A student team is entering a university design-and-build contest. It needs a small four-wheeled, radio-controlled robot with a lift. A team member loads it with small bananas by hand. The robot then drives up and down slopes, stops on level floor at a raised container, lifts the load over the rim and drops it in. Rounds are short, so a slow lift costs points. The driver has one spare hand at the start line, and a single switch must stop every drive.

Only one robot will be built. The maker is a small prototype machine shop. It has no budget for moulds or dies, and one person assembles everything with hand tools. The team already owns two-cell lithium packs and their charger, and the robot must run on one of these packs. The contest is held indoors on dry, hard floors, with sharp edges where the slopes meet the level.

| Item | Target or limit |
|---|---|
| Number a year | 1 |
| Load | 0.15 kg, 0.5 litre |
| Container rim above the floor | 200 mm |
| Lift and empty, from the loading position | within 4 s |
| Slope with the load aboard, up or down | 15° |
| Speed on the level | at least 0.15 m/s |
| Size at the start, loose leads included | 250 long × 210 wide × 330 mm high |
| Mass without load | at most 1.5 kg |
| Round on one charge | 5 min |
| Battery, given | 7.4 V, 500 mAh, 54 × 31 × 12 mm, two-way JST RCY plug |
| Materials and bought parts | about 250 US dollars |

**Design reasoning**

**What the contest asks of the machine**

Loaded, the robot weighs about 1.3 kg. On 15° the slope pulls it back with 1.3 × 9.81 × sin 15° = 3.3 N. The container needs a load that leaves above 200 mm and behind the solid parts of the robot. The start box allows a 330 mm mast, so the load has to rise along the mast and turn over its top.

**Design decisions**

1. **Four driven wheels, steered by speed difference.** Driving only the rear pair saves two motors. Going down 15° nose first, though, the rear wheels carry only about 43% of the weight and would need a friction coefficient of 0.62 to brake. With all four driven, 0.27 is enough. Each wheel needs 3.3 N × 33.5 mm / 4 = 0.03 N m.

2. **One size of hobby servo for all five drives.** Gearmotors would need separate drivers and, for the lift, a position sensor, which works against the cost aim. A standard servo contains its driver and gives 0.39 N m at stall, taken as 0.13 N m lasting. At 310°/s, a 67 mm wheel runs at 0.18 m/s; a 50 mm wheel would reach only 0.135 m/s. The lift uses a winch type that holds position over three turns.

3. **Belts that lift and then tip.**
   - A 180 mm swinging arm would need 1.9 N × 180 mm = 0.34 N m, close to stall.
   - A screw of 2 mm lead needs 67 turns for the stroke, or 78 s at servo speed.
   - Two toothed belts raise the bucket 134.6 mm at up to 70 mm/s. They then carry it 155° round the top pulleys, so one servo does both jobs.

4. **Lift torque.** Bucket and load weigh about 1.9 N.
   - Straight lift: 1.9 N × 12.9 mm = 0.025 N m.
   - Tipping, with bucket and load centred about 50 mm from the shaft: 1.9 N × 50 mm = 0.095 N m. I allow 0.12 N m for a load that lies forward.
   - Bush friction: 64 N of belt tension × 0.2 × 4 mm = 0.05 N m.
   - The 0.17 N m peak exceeds the lasting rating for under a second and stays below half of stall.

5. **Foam-board bucket.** The same panels in 1.6 mm aluminium would weigh about 200 g against roughly 40 g, and would nearly double the tipping torque. The bucket holds 0.6 litre, level with its front rim. At full tip its back wall slopes 60°, so the load slides out.

6. **Bucket to belt.** Two ties hold each printed nylon shoe. Each tie lies in a gap between belt teeth, so it can't slip and no tooth is cut. The ties are 15.24 mm apart and take 0.12 N m / 2 / 15.24 mm = 4 N each. Two teeth on each top pulley are cut down by 1.1 mm to let the 1 mm straps pass.

7. **Mast.** Two 25.4 × 6.35 mm aluminium uprights stand 120 mm apart. Triangular windows take about 49 g out of them. The mast sits 11 mm left of centre, which lets the lift servo stand outside the right upright and within the width of the wheels.

8. **Shafts and tension.** Two 7.94 mm aluminium shafts run in plastic bushes. Each top bush sits in an eccentric of 0.75 mm throw, so each belt is tensioned on its own to 8 N a strand without an idler. Three flats in line on each shaft keep the two belts in step.

9. **Gears.** The servo drives the lower shaft 1:1 through module 1 acetal gears of 26 teeth, 26 mm apart. They overlap over 4.6 mm. At stall the tooth force is 0.39 N m / 13 mm = 30 N, and the root stress is 30 / (4.6 × 1 × 0.35) = 19 MPa. A second gear like the lower one serves as the outer flange of the right top pulley.

10. **Chassis.** A 1.6 mm aluminium deck lies on two rails of 31.75 × 9.5 mm bar, which hold the wheel servos directly. Steel for deck, rails, uprights and the upright nose plate would add about 840 g and break the mass limit. The one shop-made piece in steel is a 120 g plate under the left prong. It gains about 3° of stability on slopes over the same plate in aluminium. An aluminium plate under the right prong puts another 60 g ahead of the rear axle.

11. **Power and control.** The battery hangs on a foam panel behind the mast. Its lead runs to a board under the deck with a fuse, main switch, 5.9 V converter, controller, radio and five servo headers. The fuse, converter, controller and radio aren't in the model yet. The switch cuts all five drives. No cable goes to the bucket. The front servo leads run in clips under the deck.

**How one robot is made**

- Deck and uprights: profiles cut from aluminium plate. The deck's dowel holes and slots are then machined in one set-up, as are each upright's foot and bearing seats. Window corners have a 0.5 mm radius for the beam.
- Rails and nose plates: sawn bar, milled and tapped.
- Shafts and eccentrics: turned.
- Gears: turned and hobbed, since two blanks and a third need no mould.
- Wheels: printed in resin, with the spline socket built in.
- Pulleys and shoes: printed in nylon. Pulley bores are reamed and screw holes tapped.
- Packing blocks: cut from ABS sheet.
- Control board: FR4, with bought parts soldered on.
- Bucket and battery panel: flat foam board with straight edges, glued.
- Bought: servos, horn, belts, bushes, tyres, clips, ties, screws and connectors. The team has the battery.

**Assembly and service**

1. Screw the control board under the deck.
2. Fit dowels, bushes and eccentrics to the uprights, then the lift servo and its gear to the right one.
3. Loop the belts over the pulleys while both shafts are free. Push shafts and belts into the right upright together, add the left upright and fit the outer clips.
4. Dowel and screw the mast to the deck. Tension each belt and lock its eccentric.
5. Fit the steel nose plate, the rails with their servos, the upright nose plate and then the wheels.
6. Tie on the battery panel. Glue the bucket and tie it to the belts.
7. Fit the battery, plug in the leads, and set the wheel neutrals and the lift's end positions.

To change a belt, cut its ties to the bucket, slacken the eccentrics, release the clips and set screws and slide the shafts out. The mast stays on the deck.

**Check against the brief**

| Target | Verdict |
|---|---|
| One robot | Met; no piece needs a mould or die, and the screws, ties, glue and small press fits need only hand tools |
| 0.15 kg, 0.5 litre | Met: torque as in decision 4, 0.6 litre |
| 200 mm rim | Height met: the tipped bucket's lowest edge is at 234 mm. Docking to be tested: the load leaves 23 mm behind the battery, but the loose leads hang about 10 mm further back and must be clipped flat to the panel; those clips aren't drawn |
| 4 s | To be tested; estimate 3.3 s, or 3.6 s from the lowest position |
| 15° slope | To be tested; estimated tipping limit 23° with the load low. A sharp 15° crest rises 7 mm between the wheels, and the lowest plate is 9.4 mm up |
| 0.15 m/s | Met: 0.18 m/s without load, and at 0.15 m/s each wheel still has 0.067 N m, enough for 8 N of drag, over half the loaded weight |
| Size | Met: about 220 × 183 × 300 mm of 250 × 210 × 330 mm, the height taken over the top pulleys' flanges |
| Mass | Met: 1.0 kg was budgeted; the pieces add up to about 1.14 kg of 1.5 kg, which leaves 0.36 kg for the undrawn electronics |
| 5 min | Met: 0.5 Ah / 2.2 A = 13 min, even with tyres slipping and the lift stalled |
| Given battery | Met: it has its own mount and a mating socket |
| One switch, one spare hand | Cuts power to all five drives; stopping a loaded bucket in mid-tip is open, as below. One-handed reach to the lever, behind and below the deck, is to be tried |
| Cost | Not costed; served by the common servos, foam board and the absence of tooling. The parts list must be priced against 250 US dollars before ordering |

Trade-offs, some still open:

- With the load over the top, the robot stands on only about 13°, so it must empty on level floor.
- If power fails during tipping, a loaded bucket sinks back or goes on over. The lift needs a brake, or the team must agree to this; I have no answer yet.
- The lift has no end switch; the servo's position control ends the travel.
- The battery plug is rated at 3 A, and five servos starting together draw 4.5 A for an instant. The controller must ramp the wheels' speed up over 0.5 s to avoid this.
- The battery leads hang about 33 mm behind the pack and foul a container that is close until they are clipped up.
- The steel plate's two screw holes break through its edge. They carry only the plate.

design.py (build123d, millimetres) builds the pieces and their assembly, and ends with product, the parts list, where each made piece names the folder of its shop programs. Its other words: bodies: what moves as one, the first standing still; joins: how the copies of a body hold; joints: a tree, each at 0 in the pose drawn; after: joints that move first; holds_by: the pair that keeps a setting, or hand, or load; couples: gears, screws, belts and cables; rolls: how it runs on the floor; cables: drawn only; order: each copy with the way it comes from, and how far; show: about six seconds of the product at work; along: threaded on before the wire is fixed; in_place: wound, tied or threaded where it sits; carries: the load of its use; yearly: how many are made in a year; spec: the ratings, loads, sizes and flows of such a product; turn: leaves its place by turning; drives: what moves each axis; tools: tool points with their payload. Part 1 of 2:

FILE: design.py
import math

from build123d import *

# Four-wheel contest robot with a belt-lifted tipping bucket. +x is forward, -y is its right side.

# Deck, 1/16 inch sheet
DECK_L, DECK_W, DECK_T = 152.4, 158.8, 1.6
DECK_TOP = 55
DECK_UNDER = DECK_TOP - DECK_T
NOTCH_X, NOTCH_RIGHT, NOTCH_LEFT = 17, -22.5, 17.5
SPARE_HOLES = ((8.5, 16.5), (-40, 19))
CORNER_R = 0.8
M3, M4, M3_CLEAR, M4_CLEAR, M3_CORE = 3, 4, 3.4, 4.5, 2.5

# Standard-size servo, the same case for wheels and lift: z = 0 under its lugs, output along +z, lead toward +x
SERVO_L, SERVO_W = 40.4, 20
SERVO_UP, SERVO_DOWN = 10, 26.7
SERVO_AXIS = 10.1  # output from the lead's end of the case
SERVO_MID = SERVO_AXIS - SERVO_L / 2
LUG_SPAN, LUG_T, LUG_HOLE = 54.5, 2.5, 4.4
LUG_PITCH_X, LUG_PITCH_Y = 49.5, 10
COLLAR_D, COLLAR_H = 13, 1.6
OUTPUT_FOOT = 6.6
SPLINE_D, SPLINE_ROOT, SPLINE_TEETH = 5.9, 5.3, 25
SPLINE_TIP, SPLINE_GRIP, SPLINE_PLAY, SPLINE_THREAD = 15.4, 3.3, 0.04, 8
LID_SCREWS = [(SERVO_MID + sx * 18, sy * 7.7) for sx in (-1, 1) for sy in (-1, 1)]
LID_HEAD_D, LID_HEAD_H, TRIMMER_AT, TRIMMER_D, TRIMMER_DEPTH = 3.5, 1.4, (1, 0), 4.4, 2
LEAD_Z, GROMMET_L = 4 - SERVO_DOWN, 3.5
SERVO_TORQUE, SERVO_SPEED = 0.39, 310  # N m at stall and degrees a second without load, at 5.9 V
WINDOW_L = SERVO_L + 0.5

# Side rails, 1 1/4 x 3/8 inch bar
RAIL_H, RAIL_T = 31.75, 9.5
RAIL_Y = DECK_W / 2 - RAIL_T / 2
RAIL_IN = DECK_W / 2 - RAIL_T
RAIL_SCREW_X = 12.7
RIGHT_RAIL_SCREWS = (-RAIL_SCREW_X, RAIL_SCREW_X, 50)
LEFT_RAIL_SCREWS = (-46.5, -RAIL_SCREW_X, RAIL_SCREW_X, 62)  # the rear one stands ahead of the upright
THREAD_DEPTH, HOLE_DEPTH = 8, 11
POCKET_D, POCKET_DEPTH = 6.2, 3  # room for the heads of the left upright's screws

# Plates under the prongs. The flat one is steel and weighs the nose down: loaded, the robot stands on slopes up to 23 degrees
CLAW_L, CLAW_H, CLAW_T = 63, 44, 8
CLAW_X, CLAW_Y, CLAW_PITCH = 38.5, -36.2, 38
PRONG_L, PRONG_W, PRONG_T = 48, 50, 6.35
PRONG_X, PRONG_Y = DECK_L / 2 - PRONG_L, 19.5  # its rear inner corner
PRONG_HOLES = ((13, 1.5), (36.5, 1.5))  # they break through its edge and keep three quarters of their thread; the plate carries only its own weight

# Wheels: z = 0 on the rim's inner face
WHEEL_D, WHEEL_W, TYRE_R = 67, 8, 3
AXLE_X, AXLE_Z, WHEEL_IN = 54.5, WHEEL_D / 2, 83.5
RIM_D, RIM_BORE = 60, 54.4
BED_D, LIP_W = 57.6, 1.5  # groove for the tyre's rib
WEB_FROM, WEB_TO = 3, 6
SPOKES, GAP_ANGLE, GAP_IN, GAP_OUT, GAP_R = 5, 35, 6.3, 25.8, 1.2
RING_IN, RING_OUT, RING_FROM, RING_TO = 9.5, 16.7, 2, 4.8
HUB_D, BOSS_D = 10, 8
SOCKET_FLOOR = RAIL_IN - LUG_T + SPLINE_TIP - WHEEL_IN
HUB_SEAT = SOCKET_FLOOR + 2.5
HUB_HOLE, HUB_COUNTERBORE = 3.3, 5.9
TYRE_KEYS, KEY_D, KEY_AT = 6, 2.4, 29.2

# Mast: two trussed uprights of 1 x 1/4 inch
UPRIGHT_H, UPRIGHT_W, UPRIGHT_T = 243, 25.4, 6.35
MAST_X = -DECK_L / 2 + UPRIGHT_W / 2
RIGHT_OUT = -55
RIGHT_IN = RIGHT_OUT + UPRIGHT_T
LEFT_IN, LEFT_OUT = RAIL_Y - UPRIGHT_T / 2, RAIL_Y + UPRIGHT_T / 2
TRUSS_TOP, BAY_PITCH, BAY_H, BAY_W = 270, 27.9, 23.2, 15.4
TRUSS_R = 0.5  # corners rounded for the beam
RIGHT_BAYS, LEFT_BAYS = 5, 7
FOOT_PITCH, FOOT_THREAD, FOOT_DEPTH = 15, 10, 12.5  # two M3 screws from below draw the milled foot onto the deck
DOWEL_D, DOWEL_L, DOWEL_OUT, DOWEL_PITCH = 2, 6, 1.5, 7  # two dowels hold each upright square to the shafts within 0.3 degrees
DOWEL_SLIP = 2.02  # each upright's rear dowel stands in a reamed hole of the deck
DOWEL_SLOT_L, DOWEL_SLOT_W = 2.5, 2.04  # its front one stands in a slot along their line, which takes up the scatter of their pitch
WINDOW_W = SERVO_W + 0.3  # window for the top of the lift servo
TIE_HOLE_D, TIE_HOLE_Z = 3.2, 131.6

# Belts 200XL025 on pulleys of 16 teeth, ISO 5296
BELT_PITCH, BELT_TEETH, BELT_W = 5.08, 100, 6.35
BELT_BACK, BELT_LAND = 0.776, 0.254  # outside and inside the pitch line
BELT_TOOTH_H, BELT_TOOTH_TIP, BELT_TOOTH_ROOT = 1.27, 1.39, 2.57
PULLEY_TEETH, PULLEY_FACE, BELT_AT = 16, 14, 6  # the belt's middle from a pulley's outer end
LOWER_FACE = 8
PITCH_R = PULLEY_TEETH * BELT_PITCH / (2 * math.pi)
MM_PER_DEGREE = PULLEY_TEETH * BELT_PITCH / 360
GROOVE_DEPTH, GROOVE_MOUTH, GROOVE_FLOOR = 1.4, 3.3, 1.7
FLANGE_D, FLANGE_T, PULLEY_HUB_D, PULLEY_HUB_L = 31, 1.5, 17, 6
PULLEY_L = PULLEY_FACE + FLANGE_T + PULLEY_HUB_L
PULLEY_SCREW = PULLEY_L - PULLEY_HUB_L / 2  # set screw from the outer end; its hole is printed at the core size and tapped
RIGHT_PULLEY_Y, LEFT_PULLEY_Y = -28.5, 68.5  # outer ends of the pulleys
BELT_Y = (RIGHT_PULLEY_Y + BELT_AT, LEFT_PULLEY_Y - BELT_AT)
CENTRES = (BELT_TEETH - PULLEY_TEETH) * BELT_PITCH / 2
TOP_Z = 284.6
LOW_Z = TOP_Z - CENTRES

# The lift's stroke from where the bucket stands, and its turn round the top pulleys.
LIFT_UP, LIFT_DOWN, TIP = 26.5 * BELT_PITCH, 4 * BELT_PITCH, 155

# Spur gears, 20 degrees. The one on the top shaft meshes with nothing: it is its pulley's outer flange
MODULE, GEAR_TEETH, GEAR_FACE, BACKLASH = 1, 26, 6, 0.15
GEAR_HUB_D, GEAR_HUB_L = 18.5, 10  # the horn's arms pass 1.4 from the lower gear
GEAR_SCREW = (GEAR_HUB_L + GEAR_FACE) / 2  # set screw from either end
EDGE, LEAD_IN = 0.4, 0.3  # edge break, and chamfer of a reamed bore
LIFT_Z = LOW_Z + MODULE * GEAR_TEETH

# Cross shafts, 5/16 inch rod, in flanged bushes 8 x 10 x 5.5
BORE, SHAFT_D, SHAFT_STUB = 8, 7.94, 4
SHAFT_Y = RIGHT_OUT - SHAFT_STUB
SHAFT_L = round(LEFT_OUT - RIGHT_OUT + 2 * SHAFT_STUB, 1)
CLIP_GROOVE_D, CLIP_GROOVE_W, CLIP_T, CLIP_OD, END_PLAY = 6, 0.75, 0.7, 12, 0.3  # DIN 6799
GROOVE_AT = SHAFT_STUB - END_PLAY - CLIP_GROOVE_W
HUB_CLIP_Y = (RIGHT_PULLEY_Y + PULLEY_L, LEFT_PULLEY_Y - PULLEY_L)  # each pulley stops against a clip, and the gear against the right pulley
CLIP_GROOVES = (GROOVE_AT, HUB_CLIP_Y[0] - SHAFT_Y, HUB_CLIP_Y[1] - SHAFT_Y - CLIP_GROOVE_W, SHAFT_L - GROOVE_AT - CLIP_GROOVE_W)
CENTRE_HOLE_D = 2
SET_SCREW_L, FLAT_L, FLAT_DEPTH = 5, 5, 0.5  # M3 set screws on three flats in one line keep both belts in step
FLAT_R = SHAFT_D / 2 - FLAT_DEPTH
FLAT_Y = (RIGHT_PULLEY_Y - GEAR_SCREW, RIGHT_PULLEY_Y + PULLEY_SCREW, LEFT_PULLEY_Y - PULLEY_SCREW)
BUSH_OD, BUSH_L, BUSH_FLANGE, BUSH_T = 10, 5.5, 15, 1
BUSH_PRESS = 0.04  # as sold, over its H7 seat

# Each top bush sits in an eccentric, which a thin 17 mm cone spanner turns until its belt has 8 N in each strand (0.5 N pushes a strand 3.3 aside).
# It takes up 1.5 of belt length either way, and a set screw in the upright's top locks it; drawn in the middle of its range
THROW, ECCENTRIC_L, ECCENTRIC_AF, ECCENTRIC_T = 0.75, 5, 17, 1.5
SEAT_D, SEAT_DEPTH, SEAT_PLAY = 14, 5.2, 0.04

# Lift servo, its packing blocks and its horn
BLOCK_T, BLOCK_H = 5, 7.4
LIFT_Y = RIGHT_OUT - BLOCK_T - LUG_T
LIFT_MID_Z = LIFT_Z - SERVO_MID
HORN_ARMS, HORN_REACH, HORN_T, HORN_HUB_D = 6, 17, 2, 9
HORN_TOP = SPLINE_TIP + 1.2
HORN_SCREWS, HORN_SCREW_R, HORN_PILOT = 3, 7.5, 1.7
SHAFT_ANGLE = -LIFT_UP / MM_PER_DEGREE % 360  # the set screws point forward when the bucket reaches the top pulleys
GEAR_ANGLE = -90 - 360 / GEAR_TEETH - SHAFT_ANGLE
HORN_ANGLE = GEAR_ANGLE - 90

# Cable ties: strap width and thickness
SMALL_TIE, LONG_TIE = (2.5, 1), (3.6, 1.1)
LONG_TIE_Y = -66.5
LONG_TIE_HOLE = (MAST_X + SERVO_W / 2 + 1.2, LONG_TIE_Y)
LUG_TIE_Z = (TIE_HOLE_Z + 0.8, TRUSS_TOP - (RIGHT_BAYS - 1) * BAY_PITCH - BAY_H)
PANEL_TIE_Z = (140, 176)

# Bucket of 5 mm foam board
BOARD_T = 5
BUCKET_W, BUCKET_Y = 112, 14
BUCKET_X, BUCKET_Z = -41.4, 84.5  # rear corner of the floor's top
FLOOR_L, SIDE_H, FRONT_H = 38.5, 133, 132
BACK_LEAN, FRONT_LEAN = 4.5, 10.5
BACK_H = round(SIDE_H / math.cos(math.radians(BACK_LEAN)), 1)

# Each belt is tied to a shoe on the bucket's back by two ties, three pitches apart; each tie fills the gap between two of the belt's teeth.
# On the straight the shoe's tail lies on the belt. Round the top pulley its saddle does, and the ties hold its angle with 4 N each
FIX_Z = TOP_Z - LIFT_UP
BACK_R = PITCH_R + BELT_BACK
BELT_X = MAST_X + BACK_R
TIE_SPAN = 3 * BELT_PITCH
TIE_ANGLE = TIE_SPAN / 2 / MM_PER_DEGREE  # each tie swings so far on its bar as the belt wraps the pulley
SADDLE_DEPTH = BACK_R * (1 - math.cos(math.radians(TIE_ANGLE)))
SHOE_UP, SHOE_DOWN = 15, 62
TAIL_W = 5.5  # passes between the lower pulley's flanges
SHOE_T = BUCKET_X - BELT_X + (FIX_Z - BUCKET_Z) * math.tan(math.radians(BACK_LEAN)) - BOARD_T / math.cos(math.radians(BACK_LEAN))
GLUE_W, GLUE_T, GLUE_L = 14, 1.2, 60  # flange that is glued to the back wall
SHOE_BAR, SHOE_SLOT_T, SLOT_SPARE = 3.5, 1.5, 25  # the slot runs SLOT_SPARE degrees past each end of the tie's swing
TIE_HEAD_AT = 3.5  # from the belt's land
RELIEF_DEPTH, RELIEF_L = 1.1, 11  # the two teeth of each top pulley that meet the ties are cut down by a strap's thickness

# Battery panel of foam board, behind the mast
PAD_T, PAD_L, PAD_Z = 3, 46, 158  # pads that keep it off the belts
PANEL_FRONT = -DECK_L / 2 - PAD_T
PANEL_BACK = PANEL_FRONT - BOARD_T
PANEL_TOP, PANEL_STEP, PANEL_BOTTOM = 183.5, 128.5, 103
PANEL_TOP_Y, PANEL_WING_Y, PANEL_STEP_Y = -64, -69, -42
PANEL_TIE_HOLE, PANEL_TIE_OFF = 4, 1.5
BATTERY_T, BATTERY_W, BATTERY_H = 12, 31, 54
BATTERY_Y, BATTERY_TOP = -49, 171
PATCH_T, PATCH_W, PATCH_H, PATCH_Z = 2, 25, 26, 157  # hook-and-loop patch
BATTERY_X = PANEL_BACK - PATCH_T - BATTERY_T / 2

# Control board, parts downward under the deck, which covers it. Its aerial and switch stand out behind the deck, inside the tyres
PCB_W, PCB_H, PCB_T, PCB_R = 80, 66, 1.6, 2
PCB_X, PCB_Y, PCB_HOLE = -51, -1, 3.2
PCB_HOLES = [(-32, 20), (-32, -2), (36, 20)]  # places on the board count to the right and to the rear
SPACER_D, SPACER_L = 6, 5
HEADERS = [(-34, v) for v in (-13, 9, 14, -8, 4)]  # right front, right rear, left rear, left front, lift
HEADER_PITCH, HEADER_HOLE, HEADER_BASE, HEADER_WALL = 2.54, 1, 2.5, 6
PLUG_W, PLUG_T, PLUG_H = 7.8, 2.6, 14
INLET_AT, INLET_PITCH, INLET_HOLE = (34, 29.5), 4, 1.2  # the power socket's two wires are soldered in here
SWITCH_AT, SWITCH_PITCH, SWITCH_HOLE, SWITCH_TRAVEL = (21, 24), 4.7, 1.6, 4
SWITCH_W, SWITCH_L, SWITCH_H = 12.7, 8, 6.9

# Hook-and-loop strip on masking tape, on the left prong
TAPE_T = 0.2
TAPE_OUTLINE = [(-3, 21), (22, 28), (58, 29), (70, 30), (75, 33), (75, 78), (69, 78), (68, 69.5), (20, 69.5), (2, 62), (-3, 45)]
SCRAP_OUTLINE = [(-26, -3), (-22, -3.5), (-6, -3), (-3, 1), (-6, 4), (-26, 4)]  # on the lid of the left front servo
STRIP_L, STRIP_W, STRIP_T, STRIP_AT = 68, 25, 5, (38.5, 45)

# Wires
WIRE_D, POWER_WIRE_D, BEND_R = 1.3, 1.6, 5.5
LEAD_CLIP_L, LEAD_CLIP_W, LEAD_CLIP_T = 12, 8, 1  # they keep the leads off floor, belts and pulleys
LANE_Y, LANE_CLIP_X = 59.5, 10  # front leads, under the deck
CROSS_X, CROSS_CLIPS_Y = -7, (-35, 12)  # the right one crosses ahead of the board
RISER_CLIPS = ((-26, 112), (-8, 170))  # power lead, on the panel
SLEEVE_L, SLEEVE_WALL = 10, 0.5  # shrink sleeve on the lift servo's lead
RED_PLUG_L, SOCKET_L, SOCKET_DEPTH = 13.5, 15, 9  # JST RCY
SOCKET_TURN = 12  # the socket's lead turns back so far beside it
TAG_L, TAG_W, TAG_DROOP = 37, 10, 40
HANG = Vector(-0.8, -0.6, 0)  # the way in which the battery's free leads hang out

UP = (Align.CENTER, Align.CENTER, Align.MIN)
DOWN = (Align.CENTER, Align.CENTER, Align.MAX)


def polar(r, angle):
    return r * math.cos(math.radians(angle)), r * math.sin(math.radians(angle))


def lug_holes():
    return [(SERVO_MID + sx * LUG_PITCH_X / 2, sy * LUG_PITCH_Y / 2) for sx in (-1, 1) for sy in (-1, 1)]


def spline_points(play=0):
    step = 180 / SPLINE_TEETH
    return [polar(((SPLINE_ROOT if k % 2 else SPLINE_D) + play) / 2, k * step) for k in range(2 * SPLINE_TEETH)]


# ---------------------------------------------------------------- chassis

DECK_OUTLINE = [(-DECK_L / 2, -DECK_W / 2), (DECK_L / 2, -DECK_W / 2), (DECK_L / 2, NOTCH_RIGHT), (NOTCH_X, NOTCH_RIGHT),
                (NOTCH_X, NOTCH_LEFT), (DECK_L / 2, NOTCH_LEFT), (DECK_L / 2, DECK_W / 2), (-DECK_L / 2, DECK_W / 2)]
DECK_SCREWS = [*[(x, -RAIL_Y) for x in RIGHT_RAIL_SCREWS], *[(x, RAIL_Y) for x in LEFT_RAIL_SCREWS],
               *[(CLAW_X + s * CLAW_PITCH / 2, CLAW_Y) for s in (-1, 1)], *[(PRONG_X + x, PRONG_Y + y) for x, y in PRONG_HOLES]]
UPRIGHT_Y = (RIGHT_OUT + UPRIGHT_T / 2, RAIL_Y)
FOOT_SCREWS = [(MAST_X + s * FOOT_PITCH / 2, y) for y in UPRIGHT_Y for s in (-1, 1)]
DOWELS = [(MAST_X + s * DOWEL_PITCH / 2, y) for y in UPRIGHT_Y for s in (-1, 1)]
DOWEL_HOLES, DOWEL_SLOTS = DOWELS[::2], DOWELS[1::2]
BOARD_SCREWS = [(PCB_X - v, PCB_Y - u) for u, v in PCB_HOLES]


def make_deck():
    with BuildPart() as deck:
        with BuildSketch() as plan:
            Polygon(*DECK_OUTLINE, align=None)
            fillet(plan.vertices(), CORNER_R)
        extrude(amount=DECK_T)
        with Locations(*DECK_SCREWS, *SPARE_HOLES, LONG_TIE_HOLE):
            Hole(M4_CLEAR / 2)
        with Locations(*FOOT_SCREWS, *BOARD_SCREWS):
            Hole(M3_CLEAR / 2)
        with Locations(*DOWEL_HOLES):
            Hole(DOWEL_SLIP / 2)
        with BuildSketch():
            with Locations(*DOWEL_SLOTS):
                SlotOverall(DOWEL_SLOT_L, DOWEL_SLOT_W)
        extrude(amount=DECK_T, mode=Mode.SUBTRACT)
    return deck.part


# A rail has z = 0 on its top edge. Each notch takes a wheel servo, and the rail comes off with both as a unit
RAIL_NOTCH_X = AXLE_X + SERVO_MID
RAIL_BRIDGE = DECK_UNDER - AXLE_Z - SERVO_W / 2 - 0.25
RAIL_LUG_HOLES = [(end * (AXLE_X + x), AXLE_Z - DECK_UNDER + z) for end in (-1, 1) for x, z in lug_holes()]
RAIL_POCKETS = [x for x, y in FOOT_SCREWS[2:]]


def over_notch(x):
    return abs(abs(x) - RAIL_NOTCH_X) < WINDOW_L / 2


def rail(screws, pockets=()):
    with BuildPart() as bar:
        Box(DECK_L, RAIL_T, RAIL_H, align=DOWN)
        with Locations((-RAIL_NOTCH_X, 0, -RAIL_BRIDGE), (RAIL_NOTCH_X, 0, -RAIL_BRIDGE)):
            Box(WINDOW_L, RAIL_T, RAIL_H, align=DOWN, mode=Mode.SUBTRACT)
        with BuildSketch(Plane.XZ):
            with Locations(*RAIL_LUG_HOLES):
                Circle(M4 / 2)
        extrude(amount=RAIL_T, both=True, mode=Mode.SUBTRACT)
        for x in screws:
            with Locations((x, 0)):
                Hole(M4 / 2, RAIL_BRIDGE if over_notch(x) else HOLE_DEPTH)
        for x in pockets:
            with Locations((x, 0)):
                Hole(POCKET_D / 2, POCKET_DEPTH)
    return bar.part


def make_right_rail():
    return rail(RIGHT_RAIL_SCREWS)


def make_left_rail():
    return rail(LEFT_RAIL_SCREWS, RAIL_POCKETS)


def make_claw_plate():
    with BuildPart() as plate:
        Box(CLAW_L, CLAW_T, CLAW_H, align=DOWN)
        with GridLocations(CLAW_PITCH, 0, 2, 1):
            Hole(M4 / 2, HOLE_DEPTH)
    return plate.part


def make_prong_plate():
    with BuildPart() as plate:
        Box(PRONG_L, PRONG_W, PRONG_T, align=(Align.MIN, Align.MIN, Align.MAX))
        with Locations(*PRONG_HOLES):
            Hole(M4 / 2)
    return plate.part


def make_masking_tape():
    with BuildPart() as tape:
        with BuildSketch():
            Polygon(*TAPE_OUTLINE, align=None)
        extrude(amount=TAPE_T)
    return tape.part


def make_tape_scrap():
    with BuildPart() as scrap:
        with BuildSketch():
            Polygon(*SCRAP_OUTLINE, align=None)
        extrude(amount=TAPE_T)
    return scrap.part


def make_loop_strip():
    with BuildPart() as strip:
        with BuildSketch():
            RectangleRounded(STRIP_L, STRIP_W, CORNER_R)
        extrude(amount=STRIP_T)
    return strip.part


# ---------------------------------------------------------------- wheels

def make_wheel():
    with BuildPart() as wheel:
        with BuildSketch(Plane.XZ):  # web, rim and tyre bed
            Polygon((0, WEB_FROM), (RIM_BORE / 2, WEB_FROM), (RIM_BORE / 2, 0), (RIM_D / 2, 0), (RIM_D / 2, LIP_W), (BED_D / 2, LIP_W),
                    (BED_D / 2, WHEEL_W - LIP_W), (RIM_D / 2, WHEEL_W - LIP_W), (RIM_D / 2, WHEEL_W), (RIM_BORE / 2 + EDGE, WHEEL_W),
                    (RIM_BORE / 2, WHEEL_W - EDGE), (RIM_BORE / 2, WEB_TO), (0, WEB_TO), align=None)
        revolve(axis=Axis.Z)
        with BuildSketch(mode=Mode.PRIVATE) as gap:  # one window between two spokes
            Circle(GAP_OUT)
            Circle(GAP_IN, mode=Mode.SUBTRACT)
            Polygon((0, 0), polar(RIM_D, -GAP_ANGLE / 2), polar(RIM_D, GAP_ANGLE / 2), align=None, mode=Mode.INTERSECT)
            fillet(gap.vertices().filter_by(lambda v: abs(v.Y) > 0.1), GAP_R)
        with BuildSketch():
            with PolarLocations(0, SPOKES):
                add(gap.sketch)
        extrude(amount=WHEEL_W, mode=Mode.SUBTRACT)
        with BuildSketch(Plane.XY.offset(RING_FROM)):  # ring behind the spokes
            Circle(RING_OUT)
            Circle(RING_IN, mode=Mode.SUBTRACT)
        extrude(amount=RING_TO - RING_FROM)
        with Locations((0, 0, WEB_FROM)):
            Cylinder(HUB_D / 2, WEB_FROM - SOCKET_FLOOR + SPLINE_GRIP, align=DOWN)
        with Locations((0, 0, WEB_TO)):
            boss = Cylinder(BOSS_D / 2, WHEEL_W - WEB_TO, align=UP)
        fillet(boss.edges().sort_by(Axis.Z)[-1], EDGE)
        with BuildSketch(Plane.XY.offset(SOCKET_FLOOR)):  # socket for the 25-tooth servo spline
            Polygon(*spline_points(SPLINE_PLAY), align=None)
        extrude(amount=-SPLINE_GRIP, mode=Mode.SUBTRACT)
        with Locations((0, 0, SOCKET_FLOOR - SPLINE_GRIP)):
            Cone(SPLINE_D / 2 + EDGE, SPLINE_ROOT / 2 - 0.1, 2 * EDGE, align=UP, mode=Mode.SUBTRACT)
        with Locations((0, 0, WHEEL_W)):
            CounterBoreHole(HUB_HOLE / 2, HUB_COUNTERBORE / 2, WHEEL_W - HUB_SEAT)
        with PolarLocations(KEY_AT, TYRE_KEYS):  # notches for the tyre's keys
            Cylinder(KEY_D / 2, LIP_W, align=UP, mode=Mode.SUBTRACT)
    return wheel.part


def make_tyre():
    with BuildPart() as tyre:
        with BuildSketch(Plane.XZ) as section:
            Polygon((RIM_D / 2, 0), (WHEEL_D / 2, 0), (WHEEL_D / 2, WHEEL_W), (RIM_D / 2, WHEEL_W), (RIM_D / 2, WHEEL_W - LIP_W),
                    (BED_D / 2, WHEEL_W - LIP_W), (BED_D / 2, LIP_W), (RIM_D / 2, LIP_W), align=None)
            fillet(section.vertices().group_by(Axis.X)[-1], TYRE_R)
        revolve(axis=Axis.Z)
        with PolarLocations(KEY_AT, TYRE_KEYS):
            Cylinder(KEY_D / 2, LIP_W, align=UP)
    return tyre.part


# ---------------------------------------------------------------- mast

def truss_windows(bays):
    """Corners of the triangular windows, two to a bay; an upright has y = 0 at its foot."""
    windows = []
    for bay in range(bays):
        top, hand = TRUSS_TOP - DECK_TOP - bay * BAY_PITCH, (-1) ** bay
        w = hand * BAY_W / 2
        windows.append([(w, top), (-w, top), (w, top - BAY_W)][::hand])
        windows.append([(-w, top - BAY_H), (w, top - BAY_H), (-w, top - BAY_H + BAY_W)][::hand])
    return windows


LOW_SEAT, TOP_SEAT = (0, LOW_Z - DECK_TOP), (-THROW, TOP_Z - DECK_TOP)
LIFT_LUG_HOLES = [(s * LUG_PITCH_Y / 2, LIFT_MID_Z - LUG_PITCH_X / 2 - DECK_TOP) for s in (-1, 1)]  # screws of the lower lug
LIFT_TIE_HOLES = [(s * LUG_PITCH_Y / 2, TIE_HOLE_Z - DECK_TOP) for s in (-1, 1)]


def upright_sketch(bays, servo):
    with BuildSketch() as side:
        Rectangle(UPRIGHT_W, UPRIGHT_H, align=(Align.CENTER, Align.MIN))
        for corners in truss_windows(bays):
            Polygon(*corners, align=None, mode=Mode.SUBTRACT)
        if servo:
            with Locations((0, LIFT_MID_Z - DECK_TOP)):
                Rectangle(WINDOW_W, WINDOW_L, mode=Mode.SUBTRACT)
        fillet(side.vertices().filter_by(lambda v: v.Y > 0), TRUSS_R)
    return side.sketch


def upright(bays, servo):
    """Bush and eccentric go in from the inner face: z = 0 on the right upright, which carries the servo, and the other face on the left."""
    inner = Rot(0, 180, 0) if servo else Pos(0, 0, UPRIGHT_T)
    with BuildPart() as plate:
        extrude(upright_sketch(bays, servo), amount=UPRIGHT_T, dir=(0, 0, 1))
        with Locations(Pos(*LOW_SEAT) * inner):
            CounterSinkHole(BUSH_OD / 2, BUSH_OD / 2 + LEAD_IN, counter_sink_angle=90)
        with Locations(Pos(*TOP_SEAT) * inner):
            Hole(BUSH_OD / 2)
            CounterSinkHole(SEAT_D / 2, SEAT_D / 2 + LEAD_IN, SEAT_DEPTH, counter_sink_angle=90)
        with Locations(Location((TOP_SEAT[0], UPRIGHT_H, UPRIGHT_T / 2), (-90, 0, 0))):  # the eccentric's set screw
            Hole(M3 / 2, UPRIGHT_H - TOP_SEAT[1])
        with Locations(Plane.XZ):
            with Locations(*[(s * FOOT_PITCH / 2, UPRIGHT_T / 2) for s in (-1, 1)]):
                Hole(M3 / 2, FOOT_DEPTH)
            with Locations(*[(s * DOWEL_PITCH / 2, UPRIGHT_T / 2) for s in (-1, 1)]):
                Hole(DOWEL_D / 2, DOWEL_L)
        if servo:
            with Locations(*LIFT_LUG_HOLES):
                Hole(M4 / 2)
            with Locations(*LIFT_TIE_HOLES):
                Hole(TIE_HOLE_D / 2)
    return plate.part


def make_right_upright():
    return upright(RIGHT_BAYS, servo=True)


def make_left_upright():
    return upright(LEFT_BAYS, servo=False)


def make_eccentric():
    """z = 0 under its hexagon."""
    with BuildPart() as eccentric:
        Cylinder((SEAT_D - SEAT_PLAY) / 2, ECCENTRIC_L, align=DOWN)
        chamfer(eccentric.edges().sort_by(Axis.Z)[0], LEAD_IN)
        with BuildSketch():
            RegularPolygon(ECCENTRIC_AF / 2, 6, major_radius=False)
        extrude(amount=ECCENTRIC_T)
        with Locations((THROW, 0, ECCENTRIC_T)):
            CounterSinkHole(BUSH_OD / 2, BUSH_OD / 2 + LEAD_IN, counter_sink_angle=90)
    return eccentric.part


def make_cross_shaft():
    with BuildPart() as shaft:
        Cylinder(SHAFT_D / 2, SHAFT_L, align=UP)
        chamfer(shaft.edges().filter_by(GeomType.CIRCLE), EDGE)
        for z in CLIP_GROOVES:
            with BuildSketch(Plane.XY.offset(z)):
                Circle(SHAFT_D)
                Circle(CLIP_GROOVE_D / 2, mode=Mode.SUBTRACT)
            extrude(amount=CLIP_GROOVE_W, mode=Mode.SUBTRACT)
        with Locations(Location(), Location((0, 0, SHAFT_L), (180, 0, 0))):
            Cone(CENTRE_HOLE_D / 2, 0, CENTRE_HOLE_D / 2, align=UP, mode=Mode.SUBTRACT)
        with BuildSketch(Plane.YZ.offset(FLAT_R)):
            with Locations(*[(0, y - SHAFT_Y) for y in FLAT_Y]):
                Rectangle(SHAFT_D, FLAT_L)
        extrude(amount=2 * FLAT_DEPTH, mode=Mode.SUBTRACT)
    return shaft.part


def pulley_sketch():
    r = PITCH_R - BELT_LAND
    with BuildSketch() as teeth:
        Circle(r)
        with PolarLocations(r, PULLEY_TEETH):
            Polygon((0, GROOVE_MOUTH / 2), (-GROOVE_DEPTH, GROOVE_FLOOR / 2), (-GROOVE_DEPTH, -GROOVE_FLOOR / 2), (0, -GROOVE_MOUTH / 2), align=None, mode=Mode.SUBTRACT)
    return teeth.sketch


def make_pulley():
    with BuildPart() as pulley:
        extrude(pulley_sketch(), amount=PULLEY_FACE, dir=(0, 0, 1))
        with BuildSketch():  # room for the two belt ties
            with PolarLocations(PITCH_R - BELT_LAND - RELIEF_DEPTH, 2, -TIE_ANGLE, 2 * TIE_ANGLE, endpoint=True):
                Rectangle(GROOVE_DEPTH, BELT_PITCH - GROOVE_FLOOR, align=(Align.MIN, Align.CENTER))
        extrude(amount=RELIEF_L, mode=Mode.SUBTRACT)
        with Locations((0, 0, PULLEY_FACE)):
            Cylinder(FLANGE_D / 2, FLANGE_T, align=UP)
            Cylinder(PULLEY_HUB_D / 2, PULLEY_L - PULLEY_FACE, align=UP)
        Hole(BORE / 2)
        chamfer(pulley.edges().filter_by(GeomType.CIRCLE).filter_by(lambda e: e.radius in (BORE / 2, FLANGE_D / 2)), EDGE)
        with Locations(Location((PULLEY_HUB_D / 2, 0, PULLEY_SCREW), (0, 90, 0))):
            Hole(M3_CORE / 2, PULLEY_HUB_D / 2)
    return pulley.part


def make_lower_pulley():
    outer, inner = BELT_AT - LOWER_FACE / 2, BELT_AT + LOWER_FACE / 2
    with BuildPart() as pulley:
        extrude(pulley_sketch(), amount=inner, dir=(0, 0, 1))
        Cylinder(FLANGE_D / 2, outer, align=UP)
        with Locations((0, 0, inner)):
            Cylinder(FLANGE_D / 2, FLANGE_T, align=UP)
            Cylinder(PULLEY_HUB_D / 2, PULLEY_L - inner, align=UP)
        Hole(BORE / 2)
        chamfer(pulley.edges().filter_by(GeomType.CIRCLE).filter_by(lambda e: e.radius in (BORE / 2, FLANGE_D / 2)), EDGE)
        with Locations(Location((PULLEY_HUB_D / 2, 0, PULLEY_SCREW), (0, 90, 0))):
            Hole(M3_CORE / 2, PULLEY_HUB_D / 2)
    return pulley.part


def gear_sketch():
    """Involute teeth, one of them on +x."""
    pitch = MODULE * GEAR_TEETH / 2
    base, root, tip = pitch * math.cos(math.radians(20)), pitch - 1.25 * MODULE, pitch + MODULE

    def half_tooth(r):
        roll = lambda q: math.tan(math.acos(base / q)) - math.acos(base / q)
        return math.degrees((math.pi * MODULE / 2 - BACKLASH) / (2 * pitch) + roll(pitch) - roll(r))

    with BuildSketch() as teeth:
        with BuildLine():
            for k in range(GEAR_TEETH):
                a, step = k * 360 / GEAR_TEETH, 360 / GEAR_TEETH
                foot = half_tooth(base) + 0.5
                for s in (-1, 1):
                    Line(polar(root, a + s * foot), polar(base, a + s * half_tooth(base)))
                    ThreePointArc(*[polar(r, a + s * half_tooth(r)) for r in (base, pitch, tip)])
                ThreePointArc(polar(tip, a - half_tooth(tip)), polar(tip, a), polar(tip, a + half_tooth(tip)))
                ThreePointArc(polar(root, a + foot), polar(root, a + step / 2), polar(root, a + step - foot))
        make_face()
    return teeth.sketch


def make_shaft_gear():
    with BuildPart() as gear:
        extrude(gear_sketch(), amount=GEAR_FACE, dir=(0, 0, 1))
        Cylinder(GEAR_HUB_D / 2, GEAR_FACE + GEAR_HUB_L, align=UP)
        chamfer(gear.edges().group_by(Axis.Z)[-1], EDGE)
        Hole(BORE / 2)
        chamfer(gear.edges(Select.LAST).filter_by(GeomType.CIRCLE), LEAD_IN)
        with Locations(Location((GEAR_HUB_D / 2, 0, GEAR_SCREW), (0, 90, 0))):
            Hole(M3 / 2, GEAR_HUB_D / 2)
    return gear.part


SERVO_GEAR_HOLES = [polar(HORN_SCREW_R, 90 + k * 360 / HORN_SCREWS) for k in range(HORN_SCREWS)]


def make_servo_gear():
    with BuildPart() as gear:
        extrude(gear_sketch(), amount=GEAR_FACE, dir=(0, 0, 1))
        Hole(BORE / 2)
        chamfer(gear.edges(Select.LAST).filter_by(GeomType.CIRCLE), LEAD_IN)
        with Locations(*SERVO_GEAR_HOLES):
            Hole(HORN_PILOT / 2)
    return gear.part


BLOCK_SLOT_Y = LUG_PITCH_X / 2 - WINDOW_L / 2


def make_packing_block():
    with BuildPart() as block:
        with BuildSketch():
            Rectangle(UPRIGHT_W, BLOCK_H, align=(Align.CENTER, Align.MIN))
            with Locations(*[(s * LUG_PITCH_Y / 2, BLOCK_SLOT_Y + BLOCK_H / 2) for s in (-1, 1)]):
                SlotCenterToCenter(BLOCK_H, M4_CLEAR, rotation=90, mode=Mode.SUBTRACT)
        extrude(amount=BLOCK_T)
    return block.part


# ---------------------------------------------------------------- bucket

def lean(height, angle):
    return height * math.tan(math.radians(angle))


SIDE_OUTLINE = [(0, 0), (FLOOR_L, 0), (FLOOR_L + lean(SIDE_H, FRONT_LEAN), SIDE_H), (lean(SIDE_H, BACK_LEAN), SIDE_H)]


def make_bucket_side():
    with BuildPart() as side:
        with BuildSketch():
            Polygon(*SIDE_OUTLINE, align=None)
        extrude(amount=BOARD_T)
    return side.part


def bucket_panel(height):
    with BuildPart() as panel:
        Box(BUCKET_W, height, BOARD_T, align=(Align.CENTER, Align.MIN, Align.MIN))
    return panel.part


def make_bucket_back():
    return bucket_panel(BACK_H)


def make_bucket_front():
    return bucket_panel(FRONT_H)


def make_bucket_floor():
    return bucket_panel(FLOOR_L)


def shoe_outline(down, thick=None):
    """From the shoe's top to down under the ties' middle: all of its depth, or only thick along the back wall."""
    wall = [(SHOE_T - lean(down, BACK_LEAN), -down), (SHOE_T + lean(SHOE_UP, BACK_LEAN), SHOE_UP)]
    return [*wall, *[(x - thick if thick else 0, z) for x, z in reversed(wall)]]


def make_belt_shoe():
    """Its sole lies on the belt's back at x = 0, and z = 0 is midway between the ties"""
    with BuildPart() as shoe:
        for outline, width in ((shoe_outline(SHOE_DOWN), TAIL_W), (shoe_outline(SHOE_UP), BELT_W), (shoe_outline(GLUE_L - SHOE_UP, GLUE_T), GLUE_W)):  # tail, head and flange
            with BuildSketch(Plane.XZ):
                Polygon(*outline, align=None)
            extrude(amount=width / 2, both=True)
        with BuildSketch(mode=Mode.PRIVATE) as slot:  # the upper tie's way round its bar
            with Locations((0, TIE_SPAN / 2)):
                Circle(SHOE_BAR + SHOE_SLOT_T)
                Circle(SHOE_BAR, mode=Mode.SUBTRACT)
                Polygon((0, 0), polar(TIE_SPAN, -SLOT_SPARE), polar(TIE_SPAN, TIE_ANGLE + SLOT_SPARE), align=None, mode=Mode.INTERSECT)
        with BuildSketch(Plane.XZ):
            add(slot.sketch)
            mirror(about=Plane.XZ)
            with Locations((SADDLE_DEPTH - BACK_R, 0)):  # saddle
                Circle(BACK_R)
        extrude(amount=BELT_W, both=True, mode=Mode.SUBTRACT)
    return shoe.part


# ---------------------------------------------------------------- battery panel and control board

PANEL_OUTLINE = [(PANEL_STEP_Y, PANEL_BOTTOM), (LEFT_OUT, PANEL_BOTTOM), (LEFT_OUT, PANEL_TOP), (PANEL_TOP_Y, PANEL_TOP), (PANEL_WING_Y, PANEL_STEP), (PANEL_STEP_Y, PANEL_STEP)]
PANEL_TIE_HOLES = [(y + way * PANEL_TIE_OFF, z) for y, way in ((RIGHT_OUT, -1), (RIGHT_IN, 1), (LEFT_IN, -1)) for z in PANEL_TIE_Z]


def make_battery_panel():
    with BuildPart() as panel:
        with BuildSketch():
            Polygon(*PANEL_OUTLINE, align=None)
        extrude(amount=BOARD_T)
        with Locations(*PANEL_TIE_HOLES):
            Hole(PANEL_TIE_HOLE / 2)
    return panel.part


def make_panel_pad():
    with BuildPart() as pad:
        Box(UPRIGHT_T, PAD_L, PAD_T, align=UP)
    return pad.part


def make_control_board():
    with BuildPart() as board:
        with BuildSketch():
            RectangleRounded(PCB_W, PCB_H, PCB_R)
        extrude(amount=PCB_T)
        with Locations(*PCB_HOLES):
            Hole(PCB_HOLE / 2)
        for places, pitch, pins, hole in ((HEADERS, HEADER_PITCH, 3, HEADER_HOLE), ([INLET_AT], INLET_PITCH, 2, INLET_HOLE), ([SWITCH_AT], SWITCH_PITCH, 3, SWITCH_HOLE)):
            with Locations(*places):
                with GridLocations(pitch, 0, pins, 1):
                    Hole(hole / 2)
    return board.part


# ---------------------------------------------------------------- bought units

def make_servo_case():
    with BuildPart() as case:
        with BuildSketch(Plane.XY.offset(-SERVO_DOWN)):
            with Locations((SERVO_MID, 0)):
                RectangleRounded(SERVO_L, SERVO_W, 1.2)
        extrude(amount=SERVO_DOWN + SERVO_UP)
        chamfer(case.edges().group_by(Axis.Z)[0], 0.5)
        for z in (2.5 - SERVO_DOWN, -3):  # seams between lid, middle and top
            with BuildSketch(Plane.XY.offset(z)):
                with Locations((SERVO_MID, 0)):
                    Rectangle(SERVO_L + 1, SERVO_W + 1)
                    RectangleRounded(SERVO_L - 0.5, SERVO_W - 0.5, 1, mode=Mode.SUBTRACT)
            extrude(amount=0.25, mode=Mode.SUBTRACT)
        with BuildSketch():  # lugs
            with Locations((SERVO_MID, 0)):
                RectangleRounded(LUG_SPAN, SERVO_W, 1.6)
            with Locations(*lug_holes()):
                Circle(LUG_HOLE / 2, mode=Mode.SUBTRACT)
        extrude(amount=LUG_T)
        with Locations((0, 0, SERVO_UP)):
            Cylinder(COLLAR_D / 2, COLLAR_H, align=UP)
            with Locations((-8, 0)):
                Cylinder(5, COLLAR_H, align=UP)
        with Locations((0, 0, OUTPUT_FOOT)):
            Cylinder(SPLINE_D / 2 + 0.05, SERVO_UP, align=UP, mode=Mode.SUBTRACT)
        with Locations((SERVO_AXIS, 0, LEAD_Z)):  # grommet
            Box(2 * GROMMET_L, 5.4, 3)
        with BuildSketch(Plane.XY.offset(-SERVO_DOWN)):  # the lid's corners are sunk for the screw heads
            for x, y in LID_SCREWS:
                with Locations((x + math.copysign(LID_HEAD_D, x), y + math.copysign(LID_HEAD_D, y))):
                    RectangleRounded(3.1 * LID_HEAD_D, 3.1 * LID_HEAD_D, 0.55 * LID_HEAD_D)
        extrude(amount=LID_HEAD_H, mode=Mode.SUBTRACT)
        with Locations((*TRIMMER_AT, -SERVO_DOWN)):  # trimmer for the neutral point
            Cylinder(TRIMMER_D / 2, TRIMMER_DEPTH, align=UP, mode=Mode.SUBTRACT)
    return case.part


def make_servo_lid_screws():
    """The heads of the four case screws and of the trimmer as one piece"""
    with BuildPart() as screws:
        with Locations(*[(x, y, -SERVO_DOWN) for x, y in LID_SCREWS], (*TRIMMER_AT, TRIMMER_DEPTH - LID_HEAD_H - SERVO_DOWN)):
            Cylinder(LID_HEAD_D / 2, LID_HEAD_H, align=UP)
            Box(2, 0.5, 0.8, align=UP, mode=Mode.SUBTRACT)
            Box(0.5, 2, 0.8, align=UP, mode=Mode.SUBTRACT)
    return screws.part


def make_servo_output():
    with BuildPart() as output:
        with BuildSketch(Plane.XY.offset(SPLINE_TIP)):
            Polygon(*spline_points(), align=None)
        extrude(amount=-SPLINE_GRIP - 0.3)
        with Locations((0, 0, OUTPUT_FOOT)):
            Cylinder(SPLINE_D / 2, SPLINE_TIP - SPLINE_GRIP - 0.3 - OUTPUT_FOOT, align=UP)
        with Locations((0, 0, SPLINE_TIP)):
            Hole(M3 / 2, SPLINE_THREAD)
    return output.part


def make_servo_horn():
    with BuildPart() as horn:
        with BuildSketch(Plane.XY.offset(HORN_TOP)):
            Circle(HORN_HUB_D / 2 + 1.5)
            with PolarLocations(0, HORN_ARMS):
                Polygon((0, -3.8), (HORN_REACH - 2.4, -2.4), (HORN_REACH - 2.4, 2.4), (0, 3.8), align=None)
            with PolarLocations(HORN_REACH - 2.4, HORN_ARMS):
                Circle(2.4)
            with PolarLocations(HORN_SCREW_R, HORN_SCREWS):
                Circle(2.3 / 2, mode=Mode.SUBTRACT)
        extrude(amount=-HORN_T)
        with Locations((0, 0, SPLINE_TIP - SPLINE_GRIP)):
            Cylinder(HORN_HUB_D / 2, HORN_TOP - SPLINE_TIP + SPLINE_GRIP, align=UP)
        with BuildSketch(Plane.XY.offset(HORN_TOP)):  # collar that centres the gear
            Circle(BORE / 2 - 0.03)
            Circle(HUB_COUNTERBORE / 2, mode=Mode.SUBTRACT)
        extrude(amount=1.5)
        with BuildSketch(Plane.XY.offset(SPLINE_TIP)):
            Polygon(*spline_points(SPLINE_PLAY), align=None)
        extrude(amount=-SPLINE_GRIP, mode=Mode.SUBTRACT)
        Hole(HUB_HOLE / 2)
    return horn.part


def belt_point(s, h):
    """The point s along the loop, up the front strand from the lower pulley, and h outside the pitch line."""
    s, half = s % (BELT_TEETH * BELT_PITCH), BELT_TEETH * BELT_PITCH / 2
    if s >= half:
        x, y = belt_point(s - half, h)
        return -x, CENTRES - y
    x, y = polar(PITCH_R + h, math.degrees(max(s - CENTRES, 0) / PITCH_R))
    return x, min(s, CENTRES) + y


def make_belt():
    tooth = [(-BELT_TOOTH_ROOT / 2, 0), (-BELT_TOOTH_TIP / 2, BELT_TOOTH_H), (BELT_TOOTH_TIP / 2, BELT_TOOTH_H), (BELT_TOOTH_ROOT / 2, 0), (BELT_PITCH / 2, 0)]
    with BuildPart() as belt:
        with BuildSketch():
            with Locations((0, CENTRES / 2)):
                SlotCenterToCenter(CENTRES, 2 * BACK_R, rotation=90)
            Polygon(*[belt_point((k + 0.5) * BELT_PITCH + u, -BELT_LAND - depth) for k in range(BELT_TEETH) for u, depth in tooth], align=None, mode=Mode.SUBTRACT)
        extrude(amount=BELT_W / 2, both=True)
    return belt.part


def cable_tie(bundle, strap, head_at, head_turn):
    """A closed tie round the outline bundle; its head stands out from head_at in the direction head_turn."""
    width, thick = strap
    with BuildPart() as tie:
        with BuildSketch():
            Polygon(*bundle, align=None)
            offset(amount=thick)
            Polygon(*bundle, align=None, mode=Mode.SUBTRACT)
        extrude(amount=width / 2, both=True)
        with BuildSketch():
            with Locations(Location(head_at, head_turn)):
                with Locations((thick / 2, 0)):
                    RectangleRounded(1.2 * width, 1.9 * width, thick / 2, align=(Align.MIN, Align.CENTER))
        extrude(amount=0.9 * width, both=True)
    return tie.part


def loop(length, width):
    return [(0, -width / 2), (length, -width / 2), (length, width / 2), (0, width / 2)]


def make_long_tie():
    front, top = SERVO_W / 2, LIFT_MID_Z + SERVO_L / 2
    return cable_tie([(-UPRIGHT_W / 2, DECK_UNDER), (front, DECK_UNDER), (front, top), (-front, top), (-UPRIGHT_W / 2, DECK_TOP)], LONG_TIE, (front, top - 2), 0)


def make_lug_tie():
    rise = LUG_TIE_Z[1] - LUG_TIE_Z[0]
    return cable_tie(loop(RIGHT_IN - LIFT_Y, rise), SMALL_TIE, (3, rise / 2), 90)


def make_panel_tie():
    return cable_tie(loop(MAST_X - BAY_W / 2 - PANEL_BACK, UPRIGHT_T), SMALL_TIE, (BOARD_T + 3, -UPRIGHT_T / 2), -90)


def make_belt_tie():
    return cable_tie(loop(BELT_LAND + BELT_BACK + SHOE_BAR, BELT_W), SMALL_TIE, (TIE_HEAD_AT, -BELT_W / 2), -90)


def make_bush():
    with BuildPart() as bush:
        with Locations((0, 0, BUSH_T)):
            Cylinder((BUSH_OD + BUSH_PRESS) / 2, BUSH_L, align=DOWN)
        chamfer(bush.edges().sort_by(Axis.Z)[0], EDGE)
        Cylinder(BUSH_FLANGE / 2, BUSH_T, align=UP)
        Hole(BORE / 2)
    return bush.part


def make_dowel():
    with BuildPart() as pin:
        Cylinder(DOWEL_D / 2, DOWEL_L, align=UP)
        chamfer(pin.edges().filter_by(GeomType.CIRCLE), 0.2)
    return pin.part


def make_set_screw():
    with BuildPart() as screw:
        Cylinder(M3 / 2, SET_SCREW_L, align=DOWN)
        chamfer(screw.edges().sort_by(Axis.Z)[0], 0.36)
        with BuildSketch():
            RegularPolygon(1.5 / 2, 6, major_radius=False)
        extrude(amount=-2, mode=Mode.SUBTRACT)
    return screw.part

def make_e_clip():
    with BuildPart() as clip:
        with BuildSketch():
            Circle(CLIP_OD / 2)
            Circle(CLIP_GROOVE_D / 2, mode=Mode.SUBTRACT)
            Polygon((0, -2.63), (1.5, -2.63), (CLIP_OD / 2, -3.6), (CLIP_OD / 2, 3.6), (1.5, 2.63), (0, 2.63), align=None, mode=Mode.SUBTRACT)
        extrude(amount=CLIP_T)
    return clip.part


def pan_screw(d, length, head_d, head_h, point=0.0):
    with BuildPart() as screw:
        Cylinder(head_d / 2, head_h, align=UP)
        fillet(screw.edges().sort_by(Axis.Z)[-1], 0.6 * head_h)
        with Locations((0, 0, head_h)):
            Box(0.55 * head_d, 0.22 * d, 0.6 * head_h, align=DOWN, mode=Mode.SUBTRACT)
            Box(0.22 * d, 0.55 * head_d, 0.6 * head_h, align=DOWN, mode=Mode.SUBTRACT)
        Cylinder(d / 2, length, align=DOWN)
        chamfer(screw.edges().sort_by(Axis.Z)[0], point or 0.12 * d)
    return screw.part


def make_deck_screw():
    return pan_screw(4, 8, 8, 3.1)


def make_lug_screw():
    return pan_screw(4, 14, 8, 3.1)


def make_lift_screw():
    return pan_screw(4, 12, 8, 3.1)


def make_foot_screw():
    return pan_screw(3, 10, 5.6, 2.4)


def make_board_screw():
    return pan_screw(3, 14, 5.6, 2.4)


def make_horn_screw():
    return pan_screw(2.2, 6.5, 4.2, 1.8, point=0.9)


def make_hub_screw():
    with BuildPart() as screw:
        Cylinder(5.5 / 2, 3, align=UP)
        Cylinder(M3 / 2, 8, align=DOWN)
        chamfer(screw.edges().sort_by(Axis.Z)[0], 0.3)
        with BuildSketch(Plane.XY.offset(3)):
            RegularPolygon(2.5 / 2, 6, major_radius=False)
        extrude(amount=-1.5, mode=Mode.SUBTRACT)
    return screw.part


def make_spacer():
    with BuildPart() as spacer:
        Cylinder(SPACER_D / 2, SPACER_L, align=UP)
        Hole(PCB_HOLE / 2)
    return spacer.part


def make_nut():
    with BuildPart() as nut:
        with BuildSketch():
            RegularPolygon(5.5 / 2, 6, major_radius=False)
        extrude(amount=2.4)
        collar = Cylinder(5.2 / 2, 4, align=UP)
        chamfer(collar.edges().sort_by(Axis.Z)[-1], EDGE)
        Hole(M3 / 2)
    return nut.part


def make_lead_clip():
    """A flat lead runs along x and slips under the tongue from the side."""
    with BuildPart() as clip:
        Box(LEAD_CLIP_L, LEAD_CLIP_W, LEAD_CLIP_T, align=UP)
        Box(LEAD_CLIP_L / 2, LEAD_CLIP_W, 2 * LEAD_CLIP_T + POWER_WIRE_D, align=UP)
        with Locations((0, -LEAD_CLIP_T, LEAD_CLIP_T)):
            Box(LEAD_CLIP_L, LEAD_CLIP_W, POWER_WIRE_D, align=UP, mode=Mode.SUBTRACT)
    return clip.part


def make_lead_sleeve():
    with BuildPart() as sleeve:
        with BuildSketch():
            SlotCenterToCenter(2 * WIRE_D, WIRE_D + 2 * SLEEVE_WALL)
            SlotCenterToCenter(2 * WIRE_D, WIRE_D, mode=Mode.SUBTRACT)
        extrude(amount=SLEEVE_L / 2, both=True)
    return sleeve.part


def make_battery():
    with BuildPart() as pack:
        Box(BATTERY_T, BATTERY_W, BATTERY_H, align=DOWN)
        fillet(pack.edges(), 1.5)
    return pack.part


def make_battery_patch():
    with BuildPart() as patch:
        Box(PATCH_T, PATCH_W, PATCH_H)
    return patch.part


def make_balance_plug():
    """JST XH, three ways; the wires enter at z = 0."""
    with BuildPart() as plug:
        Box(8.3, 4, 7.5, align=UP)
        Box(9.8, 4, 1.2, align=UP)
        with Locations((0, 2, 5)):
            with GridLocations(2.5, 0, 3, 1):
                Box(1, 1.6, 3.4, mode=Mode.SUBTRACT)
    return plug.part


def make_red_plug():
    """JST RCY, two ways; the wires enter at z = 0."""
    with BuildPart() as plug:
        Box(5.6, 3.8, RED_PLUG_L - SOCKET_DEPTH, align=UP)
        Box(5.2, 3, RED_PLUG_L, align=UP)
        with Locations((0, 0, RED_PLUG_L)):
            with GridLocations(2.5, 0, 2, 1):
                Box(0.6, 0.6, 5, align=DOWN, mode=Mode.SUBTRACT)  # contacts that grip the 0.64 pins
    return plug.part


def make_power_socket():
    """JST RCY, the red plug's mate."""
    with BuildPart() as socket:
        Box(6.6, 4.4, SOCKET_L, align=UP)
        Box(5.2, 3, SOCKET_DEPTH, align=UP, mode=Mode.SUBTRACT)
        with Locations((0, 0, SOCKET_DEPTH)):
            with GridLocations(2.5, 0, 2, 1):
                Box(0.64, 0.64, 4.5, align=DOWN)
    return socket.part


def make_warning_tag():
    with BuildPart() as tag:
        with BuildSketch():  # folded round the two wires
            SlotCenterToCenter(POWER_WIRE_D, POWER_WIRE_D + 0.6, rotation=90)
            SlotCenterToCenter(POWER_WIRE_D, POWER_WIRE_D + 0.1, rotation=90, mode=Mode.SUBTRACT)
        extrude(amount=TAG_W / 2, both=True)
        with BuildSketch(Plane.XZ):
            x, (dx, dz) = POWER_WIRE_D / 2 + 0.15, polar(TAG_L, TAG_DROOP)
            Polygon((x, -TAG_W / 2), (x + dx, dz - TAG_W / 2), (x + dx - 5, dz + TAG_W / 2 - 4), (x, TAG_W / 2), align=None)
        extrude(amount=0.15, both=True)
    return tag.part


def plug_outline():
    """A servo plug: two corners are cut off, so it goes in one way only."""
    w, t = PLUG_W / 2, PLUG_T / 2
    return [(-w, -t), (w, -t), (w, t - 0.7), (w - 0.7, t), (0.7 - w, t), (-w, t - 0.7)]


def make_servo_header():
    with BuildPart() as header:
        Box(PLUG_W + 1.6, PLUG_T + 1.6, HEADER_BASE + HEADER_WALL, align=UP)
        with BuildSketch(Plane.XY.offset(HEADER_BASE)):
            Polygon(*plug_outline(), align=None)
        extrude(amount=HEADER_WALL, mode=Mode.SUBTRACT)
        with Locations((0, 0, -3)):
            with GridLocations(HEADER_PITCH, 0, 3, 1):
                Box(0.64, 0.64, 3 + HEADER_BASE + 5.5, align=UP)
    return header.part


def make_servo_plug():
    with BuildPart() as plug:
        with BuildSketch():
            Polygon(*plug_outline(), align=None)
        extrude(amount=PLUG_H)
        with GridLocations(HEADER_PITCH, 0, 3, 1):
            Box(0.6, 0.6, 7, align=UP, mode=Mode.SUBTRACT)  # contacts that grip the 0.64 pins
    return plug.part


def make_switch_body():
    """It lies on the board with its lever toward +y; the origin is at its middle leg."""
    with BuildPart() as body:
        with Locations((0, 1, 0)):
            Box(SWITCH_W, SWITCH_L, SWITCH_H, align=(Align.CENTER, Align.MIN, Align.MIN))
        with Locations((0, 1 + SWITCH_L, SWITCH_H / 2)):
            Box(4.2 + SWITCH_TRAVEL, 2, 3.2, mode=Mode.SUBTRACT)
        with BuildSketch(Plane.YZ) as leg:
            Polygon((-0.2, -3.2), (0.2, -3.2), (0.2, 3.2), (1, 3.2), (1, 3.6), (-0.2, 3.6), align=None)
        one = extrude(leg.sketch, amount=0.6, both=True, mode=Mode.PRIVATE)
        with GridLocations(SWITCH_PITCH, 0, 3, 1):
            add(one)
    return body.part


def make_switch_lever():
    with BuildPart() as lever:
        with Locations((SWITCH_TRAVEL / 2, SWITCH_L + 0.05, SWITCH_H / 2)):  # switched on
            Box(4, 4.95, 3, align=(Align.CENTER, Align.MIN, Align.CENTER))
    return lever.part


# ---------------------------------------------------------------- places

def frame(origin, x_dir, z_dir):
    return Plane(origin, x_dir=x_dir, z_dir=z_dir).location


def across(x, y, z, way=1, angle=0):
    """On a cross axis: the piece's z along way x y, its x raised by angle from forward."""
    c, s = polar(1, angle)
    return frame((x, y, z), (c, 0, s), (0, way, 0))


# Name, front or rear, left or right, angle of a window. Every wheel has a servo of its own
CORNERS = [("right front", 1, -1, 39), ("right rear", -1, -1, 57), ("left rear", -1, 1, 57), ("left front", 1, 1, 39)]
WHEELS = [across(end * AXLE_X, side * WHEEL_IN, AXLE_Z, side, angle) for _, end, side, angle in CORNERS]
SERVOS = [*[frame((end * AXLE_X, side * (RAIL_IN - LUG_T), AXLE_Z), (end, 0, 0), (0, side, 0)) for _, end, side, _ in CORNERS], across(MAST_X, LIFT_Y, LIFT_Z, 1, -90)]
OUTPUTS = [*[across(end * AXLE_X, side * (RAIL_IN - LUG_T), AXLE_Z, side, angle) for _, end, side, angle in CORNERS], across(MAST_X, LIFT_Y, LIFT_Z, 1, HORN_ANGLE)]
HORN = OUTPUTS[-1]
FLIP = Rot(180, 0, 0)
PCB = frame((PCB_X, PCB_Y, DECK_UNDER - SPACER_L), (0, -1, 0), (0, 0, -1))
PCB_TOP = PCB * Pos(0, 0, PCB_T)
MAST_FACES = ((RIGHT_IN, 1), (LEFT_IN, -1))
PULLEY_ENDS = ((RIGHT_PULLEY_Y, 1), (LEFT_PULLEY_Y, -1))
SLEEVE_RUN = (Vector(-80, -61, 78), Vector(-80, -55, 53))  # the lift servo's lead on its way down behind the deck


def hung(out, z, start=(-92, -62)):
    """A point of a free battery lead, out from the pack."""
    return Vector(*start, z) + HANG * out


BALANCE_WAY = [hung(0, BATTERY_TOP), hung(6, 181), hung(22, 186), hung(38, 178), hung(46, 160), hung(40, 144)]
RED_START = (-95, -57)
RED_WAY = [hung(0, BATTERY_TOP, RED_START), Vector(-97, -59, 194), Vector(-109, -51, 194), hung(10, 163, RED_START), hung(22, 145.5, RED_START)]


def plug_place(way, facing):
    along = (way[-1] - way[-2]).normalized()
    return frame(way[-1], facing.cross(along), along)


SIDEWAYS = Vector(0, 0, 1).cross(HANG)
RED_PLUG = plug_place(RED_WAY, SIDEWAYS) * Rot(0, 0, 90)
POWER_SOCKET = RED_PLUG * Pos(0, 0, RED_PLUG_L - SOCKET_DEPTH)  # plugged in, as it is whenever the robot runs

if __name__ == "__main__":
    wheel, tyre, hub_screw = make_wheel(), make_tyre(), make_hub_screw()
    case, output, lid_screws = make_servo_case(), make_servo_output(), make_servo_lid_screws()
    deck_screw, lug_screw, foot_screw, horn_screw = make_deck_screw(), make_lug_screw(), make_foot_screw(), make_horn_screw()
    shaft, pulley, gear, belt = make_cross_shaft(), make_pulley(), make_shaft_gear(), make_belt()
    bush, clip, set_screw, block = make_bush(), make_e_clip(), make_set_screw(), make_packing_block()
    side, shoe, pad = make_bucket_side(), make_belt_shoe(), make_panel_pad()
    lug_tie, panel_tie, belt_tie = make_lug_tie(), make_panel_tie(), make_belt_tie()
    board_screw, spacer, nut = make_board_screw(), make_spacer(), make_nut()
    header, plug, lead_clip = make_servo_header(), make_servo_plug(), make_lead_clip()
    lower_pulley, lift_screw, eccentric, dowel = make_lower_pulley(), make_lift_screw(), make_eccentric(), make_dowel()
    SHAFTS = (LOW_Z, TOP_Z)
    BUCKET = Pos(BUCKET_X, BUCKET_Y, BUCKET_Z)
    assembly = Compound(children=[
        Pos(0, 0, DECK_UNDER) * make_deck(),  # Deck-1
        Pos(0, -RAIL_Y, DECK_UNDER) * make_right_rail(),  # Right rail-1
        Pos(0, RAIL_Y, DECK_UNDER) * make_left_rail(),  # Left rail-1
        Pos(CLAW_X, CLAW_Y, DECK_UNDER) * make_claw_plate(),  # Claw plate-1
        Pos(PRONG_X, PRONG_Y, DECK_UNDER) * make_prong_plate(),  # Prong plate-1
        *[Pos(x, y, DECK_TOP) * deck_screw for x, y in DECK_SCREWS],  # Deck screw
        Pos(0, 0, DECK_TOP) * make_masking_tape(),  # Masking tape-1
        SERVOS[3] * Pos(0, 0, -SERVO_DOWN) * FLIP * make_tape_scrap(),  # Tape scrap-1
        Pos(*STRIP_AT, DECK_TOP + TAPE_T) * make_loop_strip(),  # Loop strip-1
